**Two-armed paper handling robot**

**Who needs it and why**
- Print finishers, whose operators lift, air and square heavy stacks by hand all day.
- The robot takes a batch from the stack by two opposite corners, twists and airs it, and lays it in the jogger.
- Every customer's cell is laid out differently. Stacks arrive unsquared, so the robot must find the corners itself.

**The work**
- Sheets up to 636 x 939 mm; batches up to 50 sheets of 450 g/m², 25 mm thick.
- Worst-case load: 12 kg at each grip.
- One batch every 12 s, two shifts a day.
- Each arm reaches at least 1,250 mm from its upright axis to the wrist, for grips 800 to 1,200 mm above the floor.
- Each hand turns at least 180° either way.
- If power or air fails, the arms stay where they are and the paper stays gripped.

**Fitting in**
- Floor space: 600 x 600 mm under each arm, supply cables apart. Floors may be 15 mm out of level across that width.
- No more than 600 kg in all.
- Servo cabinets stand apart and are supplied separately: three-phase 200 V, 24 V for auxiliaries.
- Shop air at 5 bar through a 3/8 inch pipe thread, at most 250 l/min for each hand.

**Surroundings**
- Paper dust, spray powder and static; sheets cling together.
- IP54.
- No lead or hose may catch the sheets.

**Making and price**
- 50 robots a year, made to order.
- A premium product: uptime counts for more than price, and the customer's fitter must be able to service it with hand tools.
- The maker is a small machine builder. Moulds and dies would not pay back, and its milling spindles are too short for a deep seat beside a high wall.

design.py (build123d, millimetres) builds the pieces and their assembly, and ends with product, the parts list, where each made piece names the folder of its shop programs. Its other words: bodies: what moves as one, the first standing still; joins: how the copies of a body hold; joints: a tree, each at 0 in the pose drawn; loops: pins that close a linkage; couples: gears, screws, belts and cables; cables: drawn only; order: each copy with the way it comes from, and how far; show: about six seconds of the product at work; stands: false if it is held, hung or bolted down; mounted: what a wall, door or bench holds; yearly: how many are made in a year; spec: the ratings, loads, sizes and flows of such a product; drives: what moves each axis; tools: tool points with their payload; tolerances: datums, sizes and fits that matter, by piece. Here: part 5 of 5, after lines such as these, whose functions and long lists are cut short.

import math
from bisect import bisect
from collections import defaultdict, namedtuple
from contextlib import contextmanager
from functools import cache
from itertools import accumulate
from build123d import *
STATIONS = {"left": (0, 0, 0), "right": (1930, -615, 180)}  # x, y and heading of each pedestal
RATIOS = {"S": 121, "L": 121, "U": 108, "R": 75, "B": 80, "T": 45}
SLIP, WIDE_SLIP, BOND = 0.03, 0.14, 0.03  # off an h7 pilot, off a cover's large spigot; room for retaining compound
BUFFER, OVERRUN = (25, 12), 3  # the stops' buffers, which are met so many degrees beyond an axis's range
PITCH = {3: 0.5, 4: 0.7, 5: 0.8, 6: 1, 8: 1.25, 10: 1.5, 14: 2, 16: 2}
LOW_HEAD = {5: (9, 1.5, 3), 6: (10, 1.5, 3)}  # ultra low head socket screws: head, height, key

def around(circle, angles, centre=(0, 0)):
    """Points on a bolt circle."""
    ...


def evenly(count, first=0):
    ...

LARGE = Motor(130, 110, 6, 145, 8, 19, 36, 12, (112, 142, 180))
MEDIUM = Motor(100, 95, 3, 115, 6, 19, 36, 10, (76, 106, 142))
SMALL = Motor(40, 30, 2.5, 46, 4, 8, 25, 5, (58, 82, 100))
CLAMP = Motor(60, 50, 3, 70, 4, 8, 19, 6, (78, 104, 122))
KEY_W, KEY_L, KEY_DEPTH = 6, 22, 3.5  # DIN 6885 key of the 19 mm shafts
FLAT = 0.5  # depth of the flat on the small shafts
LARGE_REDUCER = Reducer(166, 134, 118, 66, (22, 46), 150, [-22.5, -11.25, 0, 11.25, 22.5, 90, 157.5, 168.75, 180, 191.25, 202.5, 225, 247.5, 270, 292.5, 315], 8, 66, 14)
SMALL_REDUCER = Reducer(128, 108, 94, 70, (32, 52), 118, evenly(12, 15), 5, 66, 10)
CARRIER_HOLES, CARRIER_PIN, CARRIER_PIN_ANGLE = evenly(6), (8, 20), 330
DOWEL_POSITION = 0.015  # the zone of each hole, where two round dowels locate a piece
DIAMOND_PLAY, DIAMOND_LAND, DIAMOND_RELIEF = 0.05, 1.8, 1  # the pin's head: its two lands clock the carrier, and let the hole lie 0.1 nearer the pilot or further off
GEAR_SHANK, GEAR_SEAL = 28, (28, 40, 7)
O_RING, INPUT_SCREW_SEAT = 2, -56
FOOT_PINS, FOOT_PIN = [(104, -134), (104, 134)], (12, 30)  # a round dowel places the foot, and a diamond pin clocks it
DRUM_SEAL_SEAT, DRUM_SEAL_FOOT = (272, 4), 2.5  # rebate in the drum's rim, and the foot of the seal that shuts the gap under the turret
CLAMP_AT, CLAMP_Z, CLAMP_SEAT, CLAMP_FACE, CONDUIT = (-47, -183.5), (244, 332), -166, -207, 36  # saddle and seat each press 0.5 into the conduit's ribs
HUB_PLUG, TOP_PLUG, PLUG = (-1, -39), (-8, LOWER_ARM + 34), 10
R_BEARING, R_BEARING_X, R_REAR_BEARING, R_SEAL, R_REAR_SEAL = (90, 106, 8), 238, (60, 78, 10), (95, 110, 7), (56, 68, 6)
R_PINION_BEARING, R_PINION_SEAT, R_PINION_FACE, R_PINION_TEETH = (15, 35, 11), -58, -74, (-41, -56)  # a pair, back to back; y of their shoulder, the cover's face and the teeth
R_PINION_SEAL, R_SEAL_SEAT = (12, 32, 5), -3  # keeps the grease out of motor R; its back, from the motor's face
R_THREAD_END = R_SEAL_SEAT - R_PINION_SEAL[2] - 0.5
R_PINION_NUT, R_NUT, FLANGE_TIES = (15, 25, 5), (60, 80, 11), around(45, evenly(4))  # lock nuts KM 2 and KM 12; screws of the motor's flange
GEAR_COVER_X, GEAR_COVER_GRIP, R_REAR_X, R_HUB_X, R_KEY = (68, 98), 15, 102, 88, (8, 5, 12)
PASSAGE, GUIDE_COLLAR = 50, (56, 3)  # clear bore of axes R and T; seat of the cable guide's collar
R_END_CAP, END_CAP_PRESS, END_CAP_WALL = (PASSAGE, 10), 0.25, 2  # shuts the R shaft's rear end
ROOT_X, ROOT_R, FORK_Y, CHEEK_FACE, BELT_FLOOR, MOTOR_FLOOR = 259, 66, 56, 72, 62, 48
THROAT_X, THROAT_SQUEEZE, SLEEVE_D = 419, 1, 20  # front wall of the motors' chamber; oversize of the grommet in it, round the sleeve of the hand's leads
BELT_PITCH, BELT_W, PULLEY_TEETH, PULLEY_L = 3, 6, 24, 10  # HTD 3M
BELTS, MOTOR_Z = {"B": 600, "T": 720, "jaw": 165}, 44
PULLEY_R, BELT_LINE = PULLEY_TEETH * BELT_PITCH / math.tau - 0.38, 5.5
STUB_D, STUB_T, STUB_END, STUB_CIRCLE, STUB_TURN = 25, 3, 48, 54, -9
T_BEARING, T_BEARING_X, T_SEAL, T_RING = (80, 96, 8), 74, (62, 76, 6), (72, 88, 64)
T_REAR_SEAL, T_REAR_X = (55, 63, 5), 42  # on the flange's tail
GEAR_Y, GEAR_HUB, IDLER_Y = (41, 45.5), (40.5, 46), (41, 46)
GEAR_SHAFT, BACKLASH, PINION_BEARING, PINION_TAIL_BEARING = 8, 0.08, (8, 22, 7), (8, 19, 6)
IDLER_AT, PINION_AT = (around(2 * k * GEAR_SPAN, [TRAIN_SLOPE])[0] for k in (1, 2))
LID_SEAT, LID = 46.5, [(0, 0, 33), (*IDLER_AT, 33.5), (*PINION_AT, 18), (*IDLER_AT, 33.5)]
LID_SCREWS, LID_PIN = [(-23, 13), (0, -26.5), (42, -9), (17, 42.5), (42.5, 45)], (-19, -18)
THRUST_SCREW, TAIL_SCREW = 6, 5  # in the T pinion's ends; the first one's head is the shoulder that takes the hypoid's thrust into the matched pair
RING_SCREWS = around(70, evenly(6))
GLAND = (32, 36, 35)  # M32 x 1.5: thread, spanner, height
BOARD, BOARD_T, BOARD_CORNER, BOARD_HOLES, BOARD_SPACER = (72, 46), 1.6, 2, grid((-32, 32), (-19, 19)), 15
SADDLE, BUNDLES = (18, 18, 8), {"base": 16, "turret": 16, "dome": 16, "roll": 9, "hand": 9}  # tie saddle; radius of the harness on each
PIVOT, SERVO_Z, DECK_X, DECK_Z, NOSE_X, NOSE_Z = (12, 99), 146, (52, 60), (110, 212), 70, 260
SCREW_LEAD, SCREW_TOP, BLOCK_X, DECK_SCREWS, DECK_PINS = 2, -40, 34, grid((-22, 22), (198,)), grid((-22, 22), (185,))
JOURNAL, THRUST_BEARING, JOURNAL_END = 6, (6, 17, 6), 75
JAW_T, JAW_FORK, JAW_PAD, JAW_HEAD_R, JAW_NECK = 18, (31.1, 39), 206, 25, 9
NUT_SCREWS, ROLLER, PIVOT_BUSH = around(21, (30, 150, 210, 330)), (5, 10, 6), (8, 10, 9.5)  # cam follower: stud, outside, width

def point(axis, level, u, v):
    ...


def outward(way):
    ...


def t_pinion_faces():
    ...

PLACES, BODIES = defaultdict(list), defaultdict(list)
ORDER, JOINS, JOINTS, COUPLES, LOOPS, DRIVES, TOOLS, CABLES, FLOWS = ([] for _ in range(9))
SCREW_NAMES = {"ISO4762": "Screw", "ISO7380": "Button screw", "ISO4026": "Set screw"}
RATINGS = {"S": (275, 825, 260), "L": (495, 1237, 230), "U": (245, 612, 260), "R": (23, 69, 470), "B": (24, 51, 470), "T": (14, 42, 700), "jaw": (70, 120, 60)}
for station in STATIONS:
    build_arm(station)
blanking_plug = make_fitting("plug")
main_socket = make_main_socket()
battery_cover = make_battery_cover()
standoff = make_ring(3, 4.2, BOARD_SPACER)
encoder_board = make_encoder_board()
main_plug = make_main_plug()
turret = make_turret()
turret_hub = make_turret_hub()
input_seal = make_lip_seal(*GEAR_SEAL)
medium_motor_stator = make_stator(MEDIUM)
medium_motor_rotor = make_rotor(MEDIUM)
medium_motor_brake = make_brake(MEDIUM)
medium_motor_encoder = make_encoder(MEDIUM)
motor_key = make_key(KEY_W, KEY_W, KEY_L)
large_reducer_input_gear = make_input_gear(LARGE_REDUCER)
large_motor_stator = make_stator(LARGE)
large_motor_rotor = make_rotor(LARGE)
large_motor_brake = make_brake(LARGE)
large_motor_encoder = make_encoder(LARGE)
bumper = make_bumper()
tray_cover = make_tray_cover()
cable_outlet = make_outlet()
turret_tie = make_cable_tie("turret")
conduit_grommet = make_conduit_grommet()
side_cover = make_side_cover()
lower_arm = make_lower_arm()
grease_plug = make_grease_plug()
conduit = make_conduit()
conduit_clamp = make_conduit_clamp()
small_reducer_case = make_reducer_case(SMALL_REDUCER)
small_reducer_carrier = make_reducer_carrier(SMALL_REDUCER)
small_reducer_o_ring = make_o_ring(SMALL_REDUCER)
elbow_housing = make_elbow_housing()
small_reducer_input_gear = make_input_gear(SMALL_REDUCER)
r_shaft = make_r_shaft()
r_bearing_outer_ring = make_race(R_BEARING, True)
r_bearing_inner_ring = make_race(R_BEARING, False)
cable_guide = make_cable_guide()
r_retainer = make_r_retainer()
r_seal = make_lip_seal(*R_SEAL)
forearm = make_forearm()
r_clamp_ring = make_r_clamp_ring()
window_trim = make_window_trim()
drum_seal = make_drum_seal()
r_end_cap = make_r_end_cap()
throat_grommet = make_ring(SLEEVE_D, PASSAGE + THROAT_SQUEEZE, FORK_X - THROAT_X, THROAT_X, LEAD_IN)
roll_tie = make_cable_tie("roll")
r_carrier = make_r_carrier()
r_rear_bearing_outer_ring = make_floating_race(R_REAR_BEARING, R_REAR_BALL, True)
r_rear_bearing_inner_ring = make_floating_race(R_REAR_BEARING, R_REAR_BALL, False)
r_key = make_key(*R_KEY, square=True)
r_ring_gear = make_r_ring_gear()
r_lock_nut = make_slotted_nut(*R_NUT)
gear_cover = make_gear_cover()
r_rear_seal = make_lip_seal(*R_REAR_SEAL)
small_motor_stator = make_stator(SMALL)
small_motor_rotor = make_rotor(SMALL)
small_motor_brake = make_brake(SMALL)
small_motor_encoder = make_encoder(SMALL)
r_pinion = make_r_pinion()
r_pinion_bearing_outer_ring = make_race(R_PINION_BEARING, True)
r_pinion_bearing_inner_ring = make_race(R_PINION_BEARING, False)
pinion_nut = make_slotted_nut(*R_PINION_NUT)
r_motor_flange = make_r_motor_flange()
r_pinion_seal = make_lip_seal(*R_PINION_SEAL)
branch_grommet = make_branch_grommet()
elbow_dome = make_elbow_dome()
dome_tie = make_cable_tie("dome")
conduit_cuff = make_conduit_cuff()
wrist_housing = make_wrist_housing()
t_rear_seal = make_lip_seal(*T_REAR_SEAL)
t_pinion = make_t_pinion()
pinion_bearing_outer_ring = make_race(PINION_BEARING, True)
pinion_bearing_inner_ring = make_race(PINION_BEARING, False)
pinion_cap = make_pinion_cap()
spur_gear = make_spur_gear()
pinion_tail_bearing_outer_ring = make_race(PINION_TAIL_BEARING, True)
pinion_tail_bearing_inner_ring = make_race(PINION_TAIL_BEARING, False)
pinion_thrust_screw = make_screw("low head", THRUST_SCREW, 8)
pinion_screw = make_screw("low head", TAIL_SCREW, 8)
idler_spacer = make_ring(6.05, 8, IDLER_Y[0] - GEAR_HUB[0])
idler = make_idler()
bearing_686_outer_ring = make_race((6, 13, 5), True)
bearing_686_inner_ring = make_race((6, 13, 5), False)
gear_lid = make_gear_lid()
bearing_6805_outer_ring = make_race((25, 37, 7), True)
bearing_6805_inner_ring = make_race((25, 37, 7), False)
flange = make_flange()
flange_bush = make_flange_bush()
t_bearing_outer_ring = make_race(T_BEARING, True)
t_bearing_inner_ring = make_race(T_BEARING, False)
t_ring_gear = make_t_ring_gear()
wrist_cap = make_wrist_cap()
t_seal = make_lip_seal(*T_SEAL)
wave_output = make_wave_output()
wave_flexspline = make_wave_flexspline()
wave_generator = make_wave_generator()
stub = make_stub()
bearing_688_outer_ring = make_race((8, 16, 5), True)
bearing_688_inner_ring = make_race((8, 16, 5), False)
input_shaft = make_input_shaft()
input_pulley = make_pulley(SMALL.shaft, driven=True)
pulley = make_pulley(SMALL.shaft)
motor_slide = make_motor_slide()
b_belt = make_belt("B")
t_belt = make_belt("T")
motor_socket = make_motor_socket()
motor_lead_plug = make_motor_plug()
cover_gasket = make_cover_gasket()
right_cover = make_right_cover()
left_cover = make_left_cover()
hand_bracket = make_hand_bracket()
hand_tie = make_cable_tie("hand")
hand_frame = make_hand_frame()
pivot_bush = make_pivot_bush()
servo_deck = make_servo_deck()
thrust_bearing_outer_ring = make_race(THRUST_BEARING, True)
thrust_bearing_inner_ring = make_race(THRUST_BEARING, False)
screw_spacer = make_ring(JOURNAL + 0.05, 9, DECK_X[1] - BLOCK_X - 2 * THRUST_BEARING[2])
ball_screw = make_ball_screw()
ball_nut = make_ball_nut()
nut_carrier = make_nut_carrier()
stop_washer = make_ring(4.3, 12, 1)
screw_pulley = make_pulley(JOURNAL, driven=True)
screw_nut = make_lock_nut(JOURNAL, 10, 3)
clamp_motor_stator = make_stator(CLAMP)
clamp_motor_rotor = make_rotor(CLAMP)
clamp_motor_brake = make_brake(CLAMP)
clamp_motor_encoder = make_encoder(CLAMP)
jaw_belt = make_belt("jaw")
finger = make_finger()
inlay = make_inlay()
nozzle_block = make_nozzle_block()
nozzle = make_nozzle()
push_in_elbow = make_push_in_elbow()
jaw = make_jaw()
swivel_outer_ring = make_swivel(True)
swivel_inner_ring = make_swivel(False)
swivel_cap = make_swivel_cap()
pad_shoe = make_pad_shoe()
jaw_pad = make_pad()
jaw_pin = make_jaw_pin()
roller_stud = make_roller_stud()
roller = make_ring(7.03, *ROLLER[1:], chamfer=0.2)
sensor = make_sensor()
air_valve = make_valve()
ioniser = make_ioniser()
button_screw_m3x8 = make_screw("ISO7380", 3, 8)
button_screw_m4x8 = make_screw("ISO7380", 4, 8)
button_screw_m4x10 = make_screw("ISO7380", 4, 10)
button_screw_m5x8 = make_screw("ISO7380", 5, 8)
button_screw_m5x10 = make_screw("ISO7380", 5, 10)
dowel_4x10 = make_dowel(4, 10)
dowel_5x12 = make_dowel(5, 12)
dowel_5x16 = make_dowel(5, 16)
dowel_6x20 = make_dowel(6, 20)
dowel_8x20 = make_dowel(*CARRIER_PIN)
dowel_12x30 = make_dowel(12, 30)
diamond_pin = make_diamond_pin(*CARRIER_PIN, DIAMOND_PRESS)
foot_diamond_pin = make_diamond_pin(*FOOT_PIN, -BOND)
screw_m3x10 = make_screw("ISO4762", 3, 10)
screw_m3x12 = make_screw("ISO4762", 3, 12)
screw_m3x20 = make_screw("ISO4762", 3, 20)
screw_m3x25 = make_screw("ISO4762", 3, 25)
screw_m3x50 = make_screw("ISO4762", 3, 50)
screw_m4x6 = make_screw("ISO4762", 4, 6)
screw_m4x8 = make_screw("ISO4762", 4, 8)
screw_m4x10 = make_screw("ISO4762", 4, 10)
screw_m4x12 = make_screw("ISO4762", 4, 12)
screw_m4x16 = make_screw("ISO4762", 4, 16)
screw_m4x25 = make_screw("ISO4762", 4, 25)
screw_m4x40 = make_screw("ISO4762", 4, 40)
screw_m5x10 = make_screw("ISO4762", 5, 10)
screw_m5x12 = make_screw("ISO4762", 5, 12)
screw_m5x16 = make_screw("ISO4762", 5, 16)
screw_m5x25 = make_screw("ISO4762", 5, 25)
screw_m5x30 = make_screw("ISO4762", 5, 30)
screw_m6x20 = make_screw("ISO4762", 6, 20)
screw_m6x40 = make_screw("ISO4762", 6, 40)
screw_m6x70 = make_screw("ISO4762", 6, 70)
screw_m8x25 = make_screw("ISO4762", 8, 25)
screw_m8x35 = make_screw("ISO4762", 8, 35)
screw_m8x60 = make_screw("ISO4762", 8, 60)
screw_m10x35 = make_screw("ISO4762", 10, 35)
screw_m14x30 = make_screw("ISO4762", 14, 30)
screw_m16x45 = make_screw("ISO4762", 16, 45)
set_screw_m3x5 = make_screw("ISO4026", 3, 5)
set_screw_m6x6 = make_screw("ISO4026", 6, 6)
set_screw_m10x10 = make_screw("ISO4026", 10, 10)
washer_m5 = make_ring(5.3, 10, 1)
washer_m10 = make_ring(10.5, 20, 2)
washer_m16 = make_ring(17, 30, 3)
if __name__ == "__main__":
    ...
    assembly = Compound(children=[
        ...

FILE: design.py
        *[place * blanking_plug for place in PLACES["Blanking plug"]],  # Blanking plug
        *[place * main_socket for place in PLACES["Main socket"]],  # Main socket
        *[place * battery_cover for place in PLACES["Battery cover"]],  # Battery cover
        *[place * standoff for place in PLACES["Standoff"]],  # Standoff
        *[place * encoder_board for place in PLACES["Encoder board"]],  # Encoder board
        *[place * main_plug for place in PLACES["Main plug"]],  # Main plug
        *[place * turret for place in PLACES["Turret"]],  # Turret
        *[place * turret_hub for place in PLACES["Turret hub"]],  # Turret hub
        *[place * input_seal for place in PLACES["Input seal"]],  # Input seal
        *[place * medium_motor_stator for place in PLACES["Medium motor stator"]],  # Medium motor stator
        *[place * medium_motor_rotor for place in PLACES["Medium motor rotor"]],  # Medium motor rotor
        *[place * medium_motor_brake for place in PLACES["Medium motor brake"]],  # Medium motor brake
        *[place * medium_motor_encoder for place in PLACES["Medium motor encoder"]],  # Medium motor encoder
        *[place * motor_key for place in PLACES["Motor key"]],  # Motor key
        *[place * large_reducer_input_gear for place in PLACES["Large reducer input gear"]],  # Large reducer input gear
        *[place * large_motor_stator for place in PLACES["Large motor stator"]],  # Large motor stator
        *[place * large_motor_rotor for place in PLACES["Large motor rotor"]],  # Large motor rotor
        *[place * large_motor_brake for place in PLACES["Large motor brake"]],  # Large motor brake
        *[place * large_motor_encoder for place in PLACES["Large motor encoder"]],  # Large motor encoder
        *[place * bumper for place in PLACES["Bumper"]],  # Bumper
        *[place * tray_cover for place in PLACES["Tray cover"]],  # Tray cover
        *[place * cable_outlet for place in PLACES["Cable outlet"]],  # Cable outlet
        *[place * turret_tie for place in PLACES["Turret tie"]],  # Turret tie
        *[place * conduit_grommet for place in PLACES["Conduit grommet"]],  # Conduit grommet
        *[place * side_cover for place in PLACES["Side cover"]],  # Side cover
        *[place * lower_arm for place in PLACES["Lower arm"]],  # Lower arm
        *[place * grease_plug for place in PLACES["Grease plug"]],  # Grease plug
        *[place * conduit for place in PLACES["Conduit"]],  # Conduit
        *[place * conduit_clamp for place in PLACES["Conduit clamp"]],  # Conduit clamp
        *[place * small_reducer_case for place in PLACES["Small reducer case"]],  # Small reducer case
        *[place * small_reducer_carrier for place in PLACES["Small reducer carrier"]],  # Small reducer carrier
        *[place * small_reducer_o_ring for place in PLACES["Small reducer O-ring"]],  # Small reducer O-ring
        *[place * elbow_housing for place in PLACES["Elbow housing"]],  # Elbow housing
        *[place * small_reducer_input_gear for place in PLACES["Small reducer input gear"]],  # Small reducer input gear
        *[place * r_shaft for place in PLACES["R shaft"]],  # R shaft
        *[place * r_bearing_outer_ring for place in PLACES["R bearing outer ring"]],  # R bearing outer ring
        *[place * r_bearing_inner_ring for place in PLACES["R bearing inner ring"]],  # R bearing inner ring
        *[place * cable_guide for place in PLACES["Cable guide"]],  # Cable guide
        *[place * r_retainer for place in PLACES["R retainer"]],  # R retainer
        *[place * r_seal for place in PLACES["R seal"]],  # R seal
        *[place * forearm for place in PLACES["Forearm"]],  # Forearm
        *[place * r_clamp_ring for place in PLACES["R clamp ring"]],  # R clamp ring
        *[place * window_trim for place in PLACES["Window trim"]],  # Window trim
        *[place * drum_seal for place in PLACES["Drum seal"]],  # Drum seal
        *[place * r_end_cap for place in PLACES["R end cap"]],  # R end cap
        *[place * throat_grommet for place in PLACES["Throat grommet"]],  # Throat grommet
        *[place * roll_tie for place in PLACES["Roll tie"]],  # Roll tie
        *[place * r_carrier for place in PLACES["R carrier"]],  # R carrier
        *[place * r_rear_bearing_outer_ring for place in PLACES["R rear bearing outer ring"]],  # R rear bearing outer ring
        *[place * r_rear_bearing_inner_ring for place in PLACES["R rear bearing inner ring"]],  # R rear bearing inner ring
        *[place * r_key for place in PLACES["R key"]],  # R key
        *[place * r_ring_gear for place in PLACES["R ring gear"]],  # R ring gear
        *[place * r_lock_nut for place in PLACES["R lock nut"]],  # R lock nut
        *[place * gear_cover for place in PLACES["Gear cover"]],  # Gear cover
        *[place * r_rear_seal for place in PLACES["R rear seal"]],  # R rear seal
        *[place * small_motor_stator for place in PLACES["Small motor stator"]],  # Small motor stator
        *[place * small_motor_rotor for place in PLACES["Small motor rotor"]],  # Small motor rotor
        *[place * small_motor_brake for place in PLACES["Small motor brake"]],  # Small motor brake
        *[place * small_motor_encoder for place in PLACES["Small motor encoder"]],  # Small motor encoder
        *[place * r_pinion for place in PLACES["R pinion"]],  # R pinion
        *[place * r_pinion_bearing_outer_ring for place in PLACES["R pinion bearing outer ring"]],  # R pinion bearing outer ring
        *[place * r_pinion_bearing_inner_ring for place in PLACES["R pinion bearing inner ring"]],  # R pinion bearing inner ring
        *[place * pinion_nut for place in PLACES["Pinion nut"]],  # Pinion nut
        *[place * r_motor_flange for place in PLACES["R motor flange"]],  # R motor flange
        *[place * r_pinion_seal for place in PLACES["R pinion seal"]],  # R pinion seal
        *[place * branch_grommet for place in PLACES["Branch grommet"]],  # Branch grommet
        *[place * elbow_dome for place in PLACES["Elbow dome"]],  # Elbow dome
        *[place * dome_tie for place in PLACES["Dome tie"]],  # Dome tie
        *[place * conduit_cuff for place in PLACES["Conduit cuff"]],  # Conduit cuff
        *[place * wrist_housing for place in PLACES["Wrist housing"]],  # Wrist housing
        *[place * t_rear_seal for place in PLACES["T rear seal"]],  # T rear seal
        *[place * t_pinion for place in PLACES["T pinion"]],  # T pinion
        *[place * pinion_bearing_outer_ring for place in PLACES["Pinion bearing outer ring"]],  # Pinion bearing outer ring
        *[place * pinion_bearing_inner_ring for place in PLACES["Pinion bearing inner ring"]],  # Pinion bearing inner ring
        *[place * pinion_cap for place in PLACES["Pinion cap"]],  # Pinion cap
        *[place * spur_gear for place in PLACES["Spur gear"]],  # Spur gear
        *[place * pinion_tail_bearing_outer_ring for place in PLACES["Pinion tail bearing outer ring"]],  # Pinion tail bearing outer ring
        *[place * pinion_tail_bearing_inner_ring for place in PLACES["Pinion tail bearing inner ring"]],  # Pinion tail bearing inner ring
        *[place * pinion_thrust_screw for place in PLACES["Pinion thrust screw"]],  # Pinion thrust screw
        *[place * pinion_screw for place in PLACES["Pinion screw"]],  # Pinion screw
        *[place * idler_spacer for place in PLACES["Idler spacer"]],  # Idler spacer
        *[place * idler for place in PLACES["Idler"]],  # Idler
        *[place * bearing_686_outer_ring for place in PLACES["Bearing 686 outer ring"]],  # Bearing 686 outer ring
        *[place * bearing_686_inner_ring for place in PLACES["Bearing 686 inner ring"]],  # Bearing 686 inner ring
        *[place * gear_lid for place in PLACES["Gear lid"]],  # Gear lid
        *[place * bearing_6805_outer_ring for place in PLACES["Bearing 6805 outer ring"]],  # Bearing 6805 outer ring
        *[place * bearing_6805_inner_ring for place in PLACES["Bearing 6805 inner ring"]],  # Bearing 6805 inner ring
        *[place * flange for place in PLACES["Flange"]],  # Flange
        *[place * flange_bush for place in PLACES["Flange bush"]],  # Flange bush
        *[place * t_bearing_outer_ring for place in PLACES["T bearing outer ring"]],  # T bearing outer ring
        *[place * t_bearing_inner_ring for place in PLACES["T bearing inner ring"]],  # T bearing inner ring
        *[place * t_ring_gear for place in PLACES["T ring gear"]],  # T ring gear
        *[place * wrist_cap for place in PLACES["Wrist cap"]],  # Wrist cap
        *[place * t_seal for place in PLACES["T seal"]],  # T seal
        *[place * wave_output for place in PLACES["Wave output"]],  # Wave output
        *[place * wave_flexspline for place in PLACES["Wave flexspline"]],  # Wave flexspline
        *[place * wave_generator for place in PLACES["Wave generator"]],  # Wave generator
        *[place * stub for place in PLACES["Stub"]],  # Stub
        *[place * bearing_688_outer_ring for place in PLACES["Bearing 688 outer ring"]],  # Bearing 688 outer ring
        *[place * bearing_688_inner_ring for place in PLACES["Bearing 688 inner ring"]],  # Bearing 688 inner ring
        *[place * input_shaft for place in PLACES["Input shaft"]],  # Input shaft
        *[place * input_pulley for place in PLACES["Input pulley"]],  # Input pulley
        *[place * pulley for place in PLACES["Pulley"]],  # Pulley
        *[place * motor_slide for place in PLACES["Motor slide"]],  # Motor slide
        *[place * b_belt for place in PLACES["B belt"]],  # B belt
        *[place * t_belt for place in PLACES["T belt"]],  # T belt
        *[place * motor_socket for place in PLACES["Motor socket"]],  # Motor socket
        *[place * motor_lead_plug for place in PLACES["Motor plug"]],  # Motor plug
        *[place * cover_gasket for place in PLACES["Cover gasket"]],  # Cover gasket
        *[place * right_cover for place in PLACES["Right cover"]],  # Right cover
        *[place * left_cover for place in PLACES["Left cover"]],  # Left cover
        *[place * hand_bracket for place in PLACES["Hand bracket"]],  # Hand bracket
        *[place * hand_tie for place in PLACES["Hand tie"]],  # Hand tie
        *[place * hand_frame for place in PLACES["Hand frame"]],  # Hand frame
        *[place * pivot_bush for place in PLACES["Pivot bush"]],  # Pivot bush
        *[place * servo_deck for place in PLACES["Servo deck"]],  # Servo deck
        *[place * thrust_bearing_outer_ring for place in PLACES["Thrust bearing outer ring"]],  # Thrust bearing outer ring
        *[place * thrust_bearing_inner_ring for place in PLACES["Thrust bearing inner ring"]],  # Thrust bearing inner ring
        *[place * screw_spacer for place in PLACES["Screw spacer"]],  # Screw spacer
        *[place * ball_screw for place in PLACES["Ball screw"]],  # Ball screw
        *[place * ball_nut for place in PLACES["Ball nut"]],  # Ball nut
        *[place * nut_carrier for place in PLACES["Nut carrier"]],  # Nut carrier
        *[place * stop_washer for place in PLACES["Stop washer"]],  # Stop washer
        *[place * screw_pulley for place in PLACES["Screw pulley"]],  # Screw pulley
        *[place * screw_nut for place in PLACES["Screw nut"]],  # Screw nut
        *[place * clamp_motor_stator for place in PLACES["Clamp motor stator"]],  # Clamp motor stator
        *[place * clamp_motor_rotor for place in PLACES["Clamp motor rotor"]],  # Clamp motor rotor
        *[place * clamp_motor_brake for place in PLACES["Clamp motor brake"]],  # Clamp motor brake
        *[place * clamp_motor_encoder for place in PLACES["Clamp motor encoder"]],  # Clamp motor encoder
        *[place * jaw_belt for place in PLACES["Jaw belt"]],  # Jaw belt
        *[place * finger for place in PLACES["Finger"]],  # Finger
        *[place * inlay for place in PLACES["Inlay"]],  # Inlay
        *[place * nozzle_block for place in PLACES["Nozzle block"]],  # Nozzle block
        *[place * nozzle for place in PLACES["Nozzle"]],  # Nozzle
        *[place * push_in_elbow for place in PLACES["Push-in elbow"]],  # Push-in elbow
        *[place * jaw for place in PLACES["Jaw"]],  # Jaw
        *[place * swivel_outer_ring for place in PLACES["Swivel outer ring"]],  # Swivel outer ring
        *[place * swivel_inner_ring for place in PLACES["Swivel inner ring"]],  # Swivel inner ring
        *[place * swivel_cap for place in PLACES["Swivel cap"]],  # Swivel cap
        *[place * pad_shoe for place in PLACES["Pad shoe"]],  # Pad shoe
        *[place * jaw_pad for place in PLACES["Pad"]],  # Pad
        *[place * jaw_pin for place in PLACES["Jaw pin"]],  # Jaw pin
        *[place * roller_stud for place in PLACES["Roller stud"]],  # Roller stud
        *[place * roller for place in PLACES["Roller"]],  # Roller
        *[place * sensor for place in PLACES["3D sensor"]],  # 3D sensor
        *[place * air_valve for place in PLACES["Air valve"]],  # Air valve
        *[place * ioniser for place in PLACES["Ioniser"]],  # Ioniser
        *[place * button_screw_m3x8 for place in PLACES["Button screw M3x8"]],  # Button screw M3x8
        *[place * button_screw_m4x8 for place in PLACES["Button screw M4x8"]],  # Button screw M4x8
        *[place * button_screw_m4x10 for place in PLACES["Button screw M4x10"]],  # Button screw M4x10
        *[place * button_screw_m5x8 for place in PLACES["Button screw M5x8"]],  # Button screw M5x8
        *[place * button_screw_m5x10 for place in PLACES["Button screw M5x10"]],  # Button screw M5x10
        *[place * dowel_4x10 for place in PLACES["Dowel 4x10"]],  # Dowel 4x10
        *[place * dowel_5x12 for place in PLACES["Dowel 5x12"]],  # Dowel 5x12
        *[place * dowel_5x16 for place in PLACES["Dowel 5x16"]],  # Dowel 5x16
        *[place * dowel_6x20 for place in PLACES["Dowel 6x20"]],  # Dowel 6x20
        *[place * dowel_8x20 for place in PLACES["Dowel 8x20"]],  # Dowel 8x20
        *[place * dowel_12x30 for place in PLACES["Dowel 12x30"]],  # Dowel 12x30
        *[place * diamond_pin for place in PLACES["Diamond pin"]],  # Diamond pin
        *[place * foot_diamond_pin for place in PLACES["Foot diamond pin"]],  # Foot diamond pin
        *[place * screw_m3x10 for place in PLACES["Screw M3x10"]],  # Screw M3x10
        *[place * screw_m3x12 for place in PLACES["Screw M3x12"]],  # Screw M3x12
        *[place * screw_m3x20 for place in PLACES["Screw M3x20"]],  # Screw M3x20
        *[place * screw_m3x25 for place in PLACES["Screw M3x25"]],  # Screw M3x25
        *[place * screw_m3x50 for place in PLACES["Screw M3x50"]],  # Screw M3x50
        *[place * screw_m4x6 for place in PLACES["Screw M4x6"]],  # Screw M4x6
        *[place * screw_m4x8 for place in PLACES["Screw M4x8"]],  # Screw M4x8
        *[place * screw_m4x10 for place in PLACES["Screw M4x10"]],  # Screw M4x10
        *[place * screw_m4x12 for place in PLACES["Screw M4x12"]],  # Screw M4x12
        *[place * screw_m4x16 for place in PLACES["Screw M4x16"]],  # Screw M4x16
        *[place * screw_m4x25 for place in PLACES["Screw M4x25"]],  # Screw M4x25
        *[place * screw_m4x40 for place in PLACES["Screw M4x40"]],  # Screw M4x40
        *[place * screw_m5x10 for place in PLACES["Screw M5x10"]],  # Screw M5x10
        *[place * screw_m5x12 for place in PLACES["Screw M5x12"]],  # Screw M5x12
        *[place * screw_m5x16 for place in PLACES["Screw M5x16"]],  # Screw M5x16
        *[place * screw_m5x25 for place in PLACES["Screw M5x25"]],  # Screw M5x25
        *[place * screw_m5x30 for place in PLACES["Screw M5x30"]],  # Screw M5x30
        *[place * screw_m6x20 for place in PLACES["Screw M6x20"]],  # Screw M6x20
        *[place * screw_m6x40 for place in PLACES["Screw M6x40"]],  # Screw M6x40
        *[place * screw_m6x70 for place in PLACES["Screw M6x70"]],  # Screw M6x70
        *[place * screw_m8x25 for place in PLACES["Screw M8x25"]],  # Screw M8x25
        *[place * screw_m8x35 for place in PLACES["Screw M8x35"]],  # Screw M8x35
        *[place * screw_m8x60 for place in PLACES["Screw M8x60"]],  # Screw M8x60
        *[place * screw_m10x35 for place in PLACES["Screw M10x35"]],  # Screw M10x35
        *[place * screw_m14x30 for place in PLACES["Screw M14x30"]],  # Screw M14x30
        *[place * screw_m16x45 for place in PLACES["Screw M16x45"]],  # Screw M16x45
        *[place * set_screw_m3x5 for place in PLACES["Set screw M3x5"]],  # Set screw M3x5
        *[place * set_screw_m6x6 for place in PLACES["Set screw M6x6"]],  # Set screw M6x6
        *[place * set_screw_m10x10 for place in PLACES["Set screw M10x10"]],  # Set screw M10x10
        *[place * washer_m5 for place in PLACES["Washer M5"]],  # Washer M5
        *[place * washer_m10 for place in PLACES["Washer M10"]],  # Washer M10
        *[place * washer_m16 for place in PLACES["Washer M16"]],  # Washer M16
    ])

# ---- The product
PAINT, PALE = "#2e3032 paint", "#c4c4c6 paint"
MADE = {
    ("mild steel S235", PALE): ["Foot plate", "Pedestal shell", "Top plate"],
    ("steel DC01", PALE): ["Panel", "Cable panel"],
    ("cast iron", PAINT): ["Base", "Turret"],
    ("aluminium A356", PAINT): ["Lower arm", "Elbow housing", "Elbow dome", "Gear cover", "Forearm", "Wrist housing"],  # the foundry delivers them in temper T6
    ("steel DC01", PAINT): ["Tray cover", "Side cover"],
    ("steel DC01", "zinc steel"): ["Connector plate", "Battery cover", "Motor slide"],
    ("aluminium 6061-T6", PAINT): ["Conduit clamp", "R retainer", "R carrier", "R motor flange", "Right cover", "Left cover", "Gear lid", "Wrist cap"],
    ("aluminium 6061-T6", "black anodised"): ["Hand bracket", "Hand frame", "Pad shoe", "Nozzle block"],
    ("aluminium 7075-T6", "black anodised"): ["Jaw"],
    ("aluminium 6061-T6", "anodised aluminium"): ["Servo deck", "Swivel cap", "Finger"],
    ("steel C45", "zinc steel"): ["Nut carrier"],
    ("steel C45", PAINT): ["Pinion cap"],
    ("steel C45", "blackened steel"): ["Turret hub"],
    ("alloy steel 42CrMo4", "blackened steel"): ["R shaft", "Flange", "R clamp ring", "Stub"],
    ("alloy steel 42CrMo4", "bright steel"): ["Input shaft", "Spur gear", "Idler"],
    ("acetal (POM)", "black plastic"): ["Cable guide"],
    ("rubber NBR", "black rubber"): ["Cover gasket"],
    ("rubber NBR", "#5da23c rubber"): ["Pad", "Inlay"],
    ("brass C360", "brass"): ["Nozzle"],
    ("FR4", "green plastic"): ["Encoder board"],
}


def threads(way, level, spots, d, depth, pitch=None, male=False):
    return [{"male": male, "d": d, "pitch": pitch or PITCH[d], "from": list(point(way, level, *spot)), "to": list(point(way, level, *spot) - outward(way) * depth)} for spot in spots]


def bought(name, grams, material="steel", finish="grey steel", threads=None):
    return {"bought": name, "grams": grams, "material": material, "finish": finish, **({"threads": threads} if threads else {})}


def unit(piece, name, parts, **more):
    """The parts of one bought unit, each with its grams."""
    return {f"{piece} {part}": bought(name, grams, **more) for part, grams in parts.items()}


def motor_parts(piece, motor, watts, grams):
    parts = unit(piece, f"AC servo motor 200 V {watts} W, {motor.square} flange, with 24 V brake and absolute encoder", dict(zip(("stator", "rotor", "brake", "encoder"), grams)), finish="#1c1d1f paint")
    parts[f"{piece} rotor"].update(finish="bright steel", **({"threads": threads("-z", -motor.shaft_l, [(0, 0)], 6, 16)} if motor.shaft > 8 else {}))
    return parts


def reducer_parts(piece, reducer, axis, grams):
    parts = unit(piece, f"cycloidal reducer {reducer.case} across, {RATIOS[axis]} to 1, {RATINGS[axis][0]} N m, with main bearings", dict(zip(("case", "carrier", "input gear"), grams)), finish="blackened steel")
    parts[f"{piece} carrier"]["threads"] = threads("+z", 0, around(reducer.carrier_circle, CARRIER_HOLES), reducer.carrier_screw, 18)
    if reducer is LARGE_REDUCER:
        parts[f"{piece} case"]["threads"] = threads("-z", -reducer.flange[1], around(reducer.circle, reducer.angles), reducer.screw, reducer.flange[1] - reducer.flange[0])
    return {**parts, f"{piece} O-ring": {"bought": f"ORING {reducer.pilot - 3}x{O_RING}"}}


def sized(sizes):
    return " x ".join(map(str, sizes))


M20 = threads("+z", 0, [(0, 0)], 20, 10, 1.5, male=True)
HYPOID = {axis: f"hypoid reducer gear set, {RATIOS[axis]} to 1, lapped, marked with its mounting distances, with shims in steps of 0.05" for axis in "RT"}
WAVE = f"flat strain wave reducer unit size 20, {RATIOS['B']} to 1, {RATINGS['B'][0]} N m, sealed, with crossed roller bearing and shaft seal"
BALL_SCREW = "ball screw and nut 8 x 2, 1.3 kN, ends machined to order"
MAIN_CONNECTOR = "rectangular connector size 10B, 36 poles 400 V 10 A, 36 poles 32 V 4 A and earth, keyed and latched"
MOTOR_CONNECTOR = "hybrid motor connector, 6 poles 300 V 7 A and 6 poles 32 V 1 A with screen, keyed and latched"
PULLEY = f"timing pulley HTD 3M, {PULLEY_TEETH} teeth"
CAM_FOLLOWER = "miniature needle cam follower, stud M{}, roller {} x {}, 1.5 kN".format(*ROLLER)
BOUGHT = {
    **{name: {"bought": f"{standard} {name.split()[-1]}", "finish": "blackened steel"} for name in PLACES for standard, kind in SCREW_NAMES.items() if name.startswith(f"{kind} M")},
    **{name: {"bought": f"ISO2338 {name.split()[-1]}"} for name in PLACES if name.startswith("Dowel")},
    **{name: {"bought": f"ISO7089 {name.split()[-1]}"} for name in PLACES if name.startswith("Washer")},
    **{name: {"bought": f"BEARING {name.split()[1]}"} for name in PLACES if name.startswith("Bearing")},
    **motor_parts("Large motor", LARGE, 1500, (4800, 2000, 1800, 400)),
    **motor_parts("Medium motor", MEDIUM, 850, (2600, 1000, 900, 300)),
    **motor_parts("Small motor", SMALL, 150, (380, 150, 200, 70)),
    **motor_parts("Clamp motor", CLAMP, 100, (620, 240, 330, 110)),
    **reducer_parts("Large reducer", LARGE_REDUCER, "L", (2600, 3700, 250)),
    **reducer_parts("Small reducer", SMALL_REDUCER, "U", (1400, 2400, 250)),
    **unit("R bearing", f"crossed roller bearing {sized(R_BEARING)}, sealed", {"outer ring": 80, "inner ring": 70}),
    **unit("T bearing", f"crossed roller bearing {sized(T_BEARING)}", {"outer ring": 72, "inner ring": 62}),
    **unit("R rear bearing", f"thin section bearing {sized(R_REAR_BEARING)}, radial, sealed", {"outer ring": 55, "inner ring": 48}),
    **unit("Thrust bearing", f"angular contact ball bearing 706 A, {sized(THRUST_BEARING)}", {"outer ring": 4, "inner ring": 2.5}),
    **unit("Pinion bearing", f"angular contact ball bearing 708 A, {sized(PINION_BEARING)}, of a pair matched back to back with light preload", {"outer ring": 7, "inner ring": 5}),
    **unit("Pinion tail bearing", f"deep groove ball bearing 698, {sized(PINION_TAIL_BEARING)}", {"outer ring": 4.3, "inner ring": 2.8}),
    **unit("R pinion bearing", f"angular contact ball bearing 7202 B, {sized(R_PINION_BEARING)}, for pairs", {"outer ring": 27, "inner ring": 18}),
    **unit("Swivel", "spherical plain bearing GE 8", {"outer ring": 4, "inner ring": 4}),

    **{name: bought(f"rotary shaft seal {sized(seal)}, type A, nbr", grams, "rubber NBR", "black rubber") for name, seal, grams in (("Input seal", GEAR_SEAL, 10), ("R seal", R_SEAL, 30), ("R rear seal", R_REAR_SEAL, 14), ("R pinion seal", R_PINION_SEAL, 6), ("T seal", T_SEAL, 17), ("T rear seal", T_REAR_SEAL, 7))},
    **{f"{axis[0].upper()}{axis[1:]} belt": bought(f"timing belt HTD 3M, {BELT_W} wide, endless, {length} long", length // 70, "rubber", "black rubber") for axis, length in BELTS.items()},
    # The hypoid teeth are only hinted at, and the graded shims that set their mesh are not drawn
    "R pinion": bought(HYPOID["R"], 63, threads=threads("+z", R_THREAD_END, [(0, 0)], R_PINION_NUT[0], 6.5, 1, male=True)),
    "R ring gear": bought(HYPOID["R"], 615),
    "T pinion": bought(HYPOID["T"], 64, threads=[t for way, level, size in t_pinion_faces() for t in threads(way, level, [(0, 0)], size, 9)]),
    "T ring gear": bought(HYPOID["T"], 250, threads=threads("+z", T_BEARING_X, RING_SCREWS, 3, 5)),
    "Wave output": bought(WAVE, 360),
    "Wave flexspline": bought(WAVE, 300, threads=threads("+z", FORK_Y, around(STUB_CIRCLE, evenly(6)), 4, 8)),
    "Wave generator": bought(WAVE, 80),
    "Ball screw": bought(BALL_SCREW, 35, finish="bright steel", threads=threads("-z", SCREW_TOP, [(0, 0)], 4, 8) + threads("+z", JOURNAL_END, [(0, 0)], JOURNAL, 7, 0.75, male=True)),
    "Ball nut": bought(BALL_SCREW, 19),
    "Screw nut": {"bought": f"ISO4035 M{JOURNAL}x0.75"},
    "Jaw pin": bought("precision shaft 8 g6, both ends tapped M5", 27, finish="ground steel", threads=[t for way in ("+z", "-z") for t in threads(way, sum(outward(way)) * JAW_FORK[1], [(0, 0)], 5, 11)]),
    **{name: bought(f"{PULLEY}, {form} {d}", 10, "aluminium", "aluminium", threads("+x", PULLEY_R, [(0, BELT_LINE)], 3, PULLEY_R - d / 2 + FLAT * (d == SMALL.shaft)))
       for name, form, d in (("Pulley", "two flanges, D-bore", SMALL.shaft), ("Input pulley", "one flange, D-bore", SMALL.shaft), ("Screw pulley", "one flange, bore", JOURNAL))},
    **{name: bought(f"diamond locating pin {sized(pin)}, hardened and ground, shank {shank}, head {pin[0] - DIAMOND_PLAY}", grams, finish="ground steel")
       for name, pin, shank, grams in (("Diamond pin", CARRIER_PIN, "p6", 6.5), ("Foot diamond pin", FOOT_PIN, FOOT_PIN[0] - BOND, 21))},
    "Motor key": bought(f"parallel key DIN6885 A {sized((KEY_W, KEY_W, KEY_L))}", 6),
    "R key": bought(f"parallel key DIN6885 B {sized(R_KEY)}, low form", 4),
    **{name: bought(f"self-locking bearing nut M{d} x {pitch}, {outside} x {width}", grams, threads=threads("+z", width, [(0, 0)], d, width, pitch))
       for name, (d, outside, width), pitch, grams in (("R lock nut", R_NUT, 2, 160), ("Pinion nut", R_PINION_NUT, 1, 10))},
    "Jack nut": {"bought": "ISO4035 M16"},
    **{name: bought(f"ultra low head socket screw M{size} x 8, head {sized(LOW_HEAD[size][:2])}", grams, finish="blackened steel", threads=threads("+z", 0, [(0, 0)], size, 8, male=True))
       for name, size, grams in (("Pinion thrust screw", THRUST_SCREW, 2.3), ("Pinion screw", TAIL_SCREW, 1.7))},
    "Screw spacer": bought("bearing spacer ring 6 x 9 x 14, ground to the pair's preload", 3.9),
    "Idler spacer": bought("bearing spacer ring 6 x 8 x 0.5", 0.1),
    "Pivot bush": bought(f"flanged composite bush {sized(PIVOT_BUSH)}, flange 15", 2.5, finish="tin"),
    "Stop washer": bought("large washer ISO 7093 M4", 0.8),
    "Roller stud": bought(CAM_FOLLOWER, 3, "bearing steel 100Cr6", "bright steel", threads("+z", 0, [(0, 0)], ROLLER[0], 7, male=True)),
    "Roller": bought(CAM_FOLLOWER, 2, "bearing steel 100Cr6", "ground steel"),
    "Standoff": {"bought": f"STANDOFF M3x{BOARD_SPACER}"},
    "Bumper": bought(f"polyurethane stop buffer {sized(BUFFER)}, 95 Shore A, stud M6", 14, "rubber", "black rubber", threads("+z", 0, [(0, 0)], 6, 10, male=True)),
    "Grease plug": bought("screw plug M10 with sealing ring", 9, finish=PAINT, threads=threads("+z", 0, [(0, 0)], PLUG, 8, male=True)),
    "Air inlet": bought("bulkhead air union M20, Rc 3/8", 55, "brass", "brass", M20),
    "User socket": bought("circular socket M20, 17 poles, with cap", 45, "zinc", "black plastic", M20),
    "Blanking plug": bought("blanking plug M20 x 1.5", 8, "PA6", "light grey plastic", M20),
    "Grease inlet": bought("bulkhead union M20 for 6 mm tube, with grease nipple and cap", 30, "brass", "light grey plastic", M20),
    "Push-in stud": bought("straight push-in fitting M6, for 6 mm tube", 9, "brass", "nickel", threads("+z", 0, [(0, 0)], 6, 5, male=True)),
    "Cable gland": bought("polyamide screw gland M32 x 1.5, for 11 to 21 mm", 32, "PA6", "black plastic", threads("+z", 0, [(0, 0)], GLAND[0], 9, 1.5, male=True)),
    "Gland nut": bought("gland lock nut M32 x 1.5", 5.5, "PA6", "black plastic", threads("+z", 7, [(0, 0)], GLAND[0], 7, 1.5)),
    "Earth terminal": bought("angled ring lug M4, for 2.5 mm2", 0.8, "copper, tinned", "tin"),
    "Toothed washer": bought("toothed lock washer DIN 6798 A M4", 0.2, "spring steel", "zinc steel"),
    "Conduit grommet": bought(f"split grommet for {CONDUIT} conduit, NBR", 14, "rubber NBR", "black rubber"),
    "Conduit cuff": bought(f"flanged gland for {CONDUIT} conduit", 22, "PA6", "#3c3d3f plastic"),
    "Branch grommet": bought("split grommet for four leads, 4 to 7 mm, NBR", 7, "rubber NBR", "black rubber"),
    "Throat grommet": bought(f"split grommet for a {PASSAGE} hole and a {SLEEVE_D} sleeve, NBR", 19, "rubber NBR", "black rubber"),
    "Drum seal": bought(f"lip seal strip for slewing rings, NBR, cut and butt-joined to a {DRUM_SEAL_SEAT[0]} seat", 18, "rubber NBR", "black rubber"),
    "R end cap": bought(f"bore end cap {sized(R_END_CAP)}, covered with NBR", 16, "rubber NBR", "black rubber"),
    "Flange bush": bought(f"polyamide cable bushing for a {PASSAGE} bore, with rounded mouth", 5, "PA6", "black plastic"),
    "Window trim": bought("edge protector strip, U-section, NBR, 180 long", 4, "rubber NBR", "black rubber"),
    "Tie saddle": bought("screw mount M5 for cable ties", 2.5, "PA6", "black plastic"),
    **{f"{where.title()} tie": {**bought("cable tie 4.8 x 200, nylon, 220 N", 1.2, "PA6", "black plastic"), "flexible": True} for where in BUNDLES},
    "Lock nut": bought("gland lock nut M20 x 1.5", 6, "brass", "nickel", threads("+z", 4, [(0, 0)], 20, 4, 1.5)),
    "Main socket": bought(MAIN_CONNECTOR, 160, "aluminium", "#b4b4b6 paint"),
    "Main plug": bought(MAIN_CONNECTOR, 260, "aluminium", "#b4b4b6 paint"),
    "Motor socket": bought(MOTOR_CONNECTOR, 7, "PA6", "black plastic"),
    "Motor plug": bought(MOTOR_CONNECTOR, 8, "PA6", "black plastic"),
    "Cable outlet": bought("flanged cable elbow, 90 degrees, with a sealing insert for four leads", 65, "PA6", "black plastic"),
    "Conduit": bought(f"corrugated robot conduit, polyurethane, {CONDUIT} outside, for bends to R65, cut to 1050", 150, "TPU", "#3c3d3f plastic"),
    "3D sensor": bought("3D laser profile sensor 24 V 6 W", 260, "aluminium", "aluminium"),
    "Air valve": bought("solenoid valve 3/2, piloted, 24 V 1 W, 700 l/min, 8 and 6 mm push-in ports", 70, "PA6", "black plastic"),
    "Ioniser": bought("in-line air ioniser 24 V 2 W, 250 l/min, 6 mm push-in ports", 60, "ABS", "black plastic"),
    "Push-in elbow": bought("all-metal swivel elbow M6, for 6 mm tube, bore 4, 16 bar", 9, "brass", "nickel", threads("+z", 0, [(0, 0)], 6, 5, male=True)),
}


def both(seconds, stage, jaw, **more):
    return {"move": {f"{arm} {axis}": angle for arm, angles in zip(STATIONS, STAGES[stage]) for axis, angle in zip(RATINGS, (*angles, jaw))}, "seconds": seconds, **more}


# Axes S to T of the left and the right arm; the hands keep their distance, as the batch's corners do
SHUT, OPEN = -10, 6
STAGES = {
    "on the stack": ((0, 0, 0, 0, 0, 0), (0, 0, 0, 0, 0, 0)),
    "lifted": ((0, -14, 4, 0, -18, 1), (0, -9, 2, -14, -8, 16)),
    "twisted": ((-5, -14, 3, 22, -19, -10), (2, -13, -4, -16, 20, 19)),
    "high": ((11, -36, 18, 6, -54, 13), (-5, -33, 3, -27, -31, 30)),
    "half way": ((38, -48, 16, 23, -54, 44), (-18, -51, -10, -28, -41, 20)),
    "past the pedestals": ((72, -45, 16, 33, -34, 71), (-39, -64, -20, -31, -51, 3)),
    "on the jogger": ((102, -16, 10, 49, 8, 67), (-77, -54, -39, -38, -34, -38)),
}


def doweled(way, *mouths):
    """A pair of dowel holes (level, spot) that open this way, reamed in one set-up to a close position."""
    return {"features": [{"at": list(point(way, level, *spot) - 3 * outward(way)), "size": "H7", "position": DOWEL_POSITION} for level, spot in mouths]}


TOLERANCES = {
    "Wrist housing": doweled("+y", (GEAR_HUB[0], IDLER_AT), (LID_SEAT, LID_PIN)),
    "Gear lid": doweled("-y", (LID_SEAT, IDLER_AT), (LID_SEAT, LID_PIN)),
    "R carrier": {"features": [{"at": [R_REAR_BEARING[1] / 2, 0, R_REAR_X + R_REAR_BEARING[2] / 2], "size": "H7"}]},
    "Hand frame": doweled("-x", *[(DECK_X[1], spot) for spot in DECK_PINS]),
    "Servo deck": doweled("-x", *[(DECK_X[0], spot) for spot in DECK_PINS]),
}

product = {
    "name": "Two-arm paper handling robot",
    "yearly": 50,
    "pieces": {**{name: {"folder": name.lower().replace(" ", "_"), "material": material, "finish": finish} for (material, finish), names in MADE.items() for name in names}, **BOUGHT},
    "bodies": dict(BODIES),
    # Glue is retaining compound, but for the rubber pieces' contact cement. Lip seals are sold oversize and drawn at their seat's size; dowels are m6 in
    # reamed holes and set with the same compound: both count as pressed
    # Every screw gets thread locker, and the turret's hub and the caps and covers without a cut gasket a bead of liquid gasket; each gear case has a grease inlet and an exhaust. Locker, gasket and grease are not drawn
    # The set screws M6 and M10 are the grease ports' and the gallery's plugs, put in with sealant. Bearings 688 and 6805 are sealed (2RS); the washers M10 are hardened (300 HV)
    "joins": JOINS,
    "tolerances": TOLERANCES,
    "joints": JOINTS,
    "loops": LOOPS,
    # Bending B turns the train of T by the same angle, which the controller takes off motor T; the couples leave this out
    "couples": COUPLES,
    "drives": DRIVES,
    # The arm's full 12 kg stand at the grip, 290 beside axis T, as the worst case: with the fingers level R, B and T then work between rated and peak torque.
    "tools": TOOLS,
    # Electrics of each arm. Its cabinet stands apart; all rails come through the 17 mm supply cable and the main connector.
    #   Motor bus, 280 V DC from three-phase 200 V, 2 kVA (1.5 the arm, 0.5 the hand): seven servo amplifiers behind the cabinet's breaker.
    #   Earth runs from the connector to a screw of its own in the base, and in each power lead to its motor; the foot's four screws earth the pedestal.
    #   24 V, 4 A, from the cabinet's power unit: one brake output for each motor (S, L, U 0.5 A; R, B, T, jaw 0.3 A), and 0.4 A for the hand.
    #   5 V, 0.7 A, from the servo control board: fused at 1.5 A on the encoder board (J1), for the seven encoders. 3.4 V, 0.1 mA, from its 3.6 V ER17335 cell: their turn counters.
    #   Axis  amplifier, A rated / peak   motor and brake by                     encoder by                    input
    #   S     7 / 21                      "S power", 4 x 1.0 + 2 x 0.3 mm2       "S encoder", board's J2       serial 1
    #   L     11 / 28                     "L power", 4 x 1.5 + 2 x 0.3 mm2       "L encoder", J3               serial 2
    #   U     7 / 18                      "U power", 4 x 1.0 + 2 x 0.3 mm2       "U encoder", J4               serial 3
    #   R     1.6 / 5                     "R power", 6 x 0.3 mm2                 "R encoder", J5               serial 4
    #   B     1.6 / 5                     "B power", 6 x 0.3 mm2                 "B encoder", J6               serial 5
    #   T     1.6 / 5                     "T power", 6 x 0.3 mm2                 "T encoder", J7               serial 6
    #   jaw   0.9 / 3                     "jaw power", 6 x 0.3 mm2               "jaw encoder", J8             serial 7
    #   The phases of S, L and U take two poles each. "hand signals" brings 24 V, Ethernet and two transistor outputs to the 3D sensor, whose hub passes
    #   the outputs on to air valve and ioniser. The arm has no fan.
    #   "air", 8 x 5, runs from the inlet to the valve, and 6 x 4 on through the ioniser: 5 bar at the inlet leave about 4 at the eight nozzles, which pass 180 l/min.
    #   The stop buttons of cabinet and pendant, the gate and the scanner lie in one two-channel circuit: it opens both contactors ahead of the motor bus
    #   of both arms and drops the brakes' 24 V, so that every axis is held and the jaws stay shut.
    # The harness is tied down at both ends of the loops of S and R, at both ends of the conduit, and on the hand. Nothing slides in the conduit: its two bows only bend.
    # Motors B and T go in with their own short leads on, which plug into the harness under the forearm's covers.
    # The hand's leads are torsion cable for 360 degrees a metre, loose in their sleeve from the R shaft on. T's range is the bare arm's: with the hand's leads in, the
    # controller's soft limit is 200 degrees each way, or 260 degrees a metre.
    # The leads are also tied to each other every 100, and foam plugs close the ends of conduit and sleeve round them; these are not drawn
    "cables": CABLES,
    "order": ORDER,
    "show": [
        both(0.5, "on the stack", SHUT),
        both(0.6, "lifted", SHUT),
        both(0.5, "twisted", SHUT),
        both(0.5, "lifted", SHUT),
        both(0.6, "high", SHUT),
        both(0.5, "half way", SHUT, steady=True),
        both(0.5, "past the pedestals", SHUT, steady=True),
        both(0.8, "on the jogger", SHUT),
        both(0.4, "on the jogger", OPEN),
        both(1.0, "high", OPEN),
        both(0.7, "on the stack", 0),
    ],
    "stands": False,
    "mounted": ["Foot plate-1", "Foot plate-2"],  # each by four M16 anchors, which belong to the floor
    "spec": {"grams": 2 * (150000 + 7500 + 110000), "volts": 200, "flows": FLOWS},  # arm, hand and pedestal; the last is an estimate
}
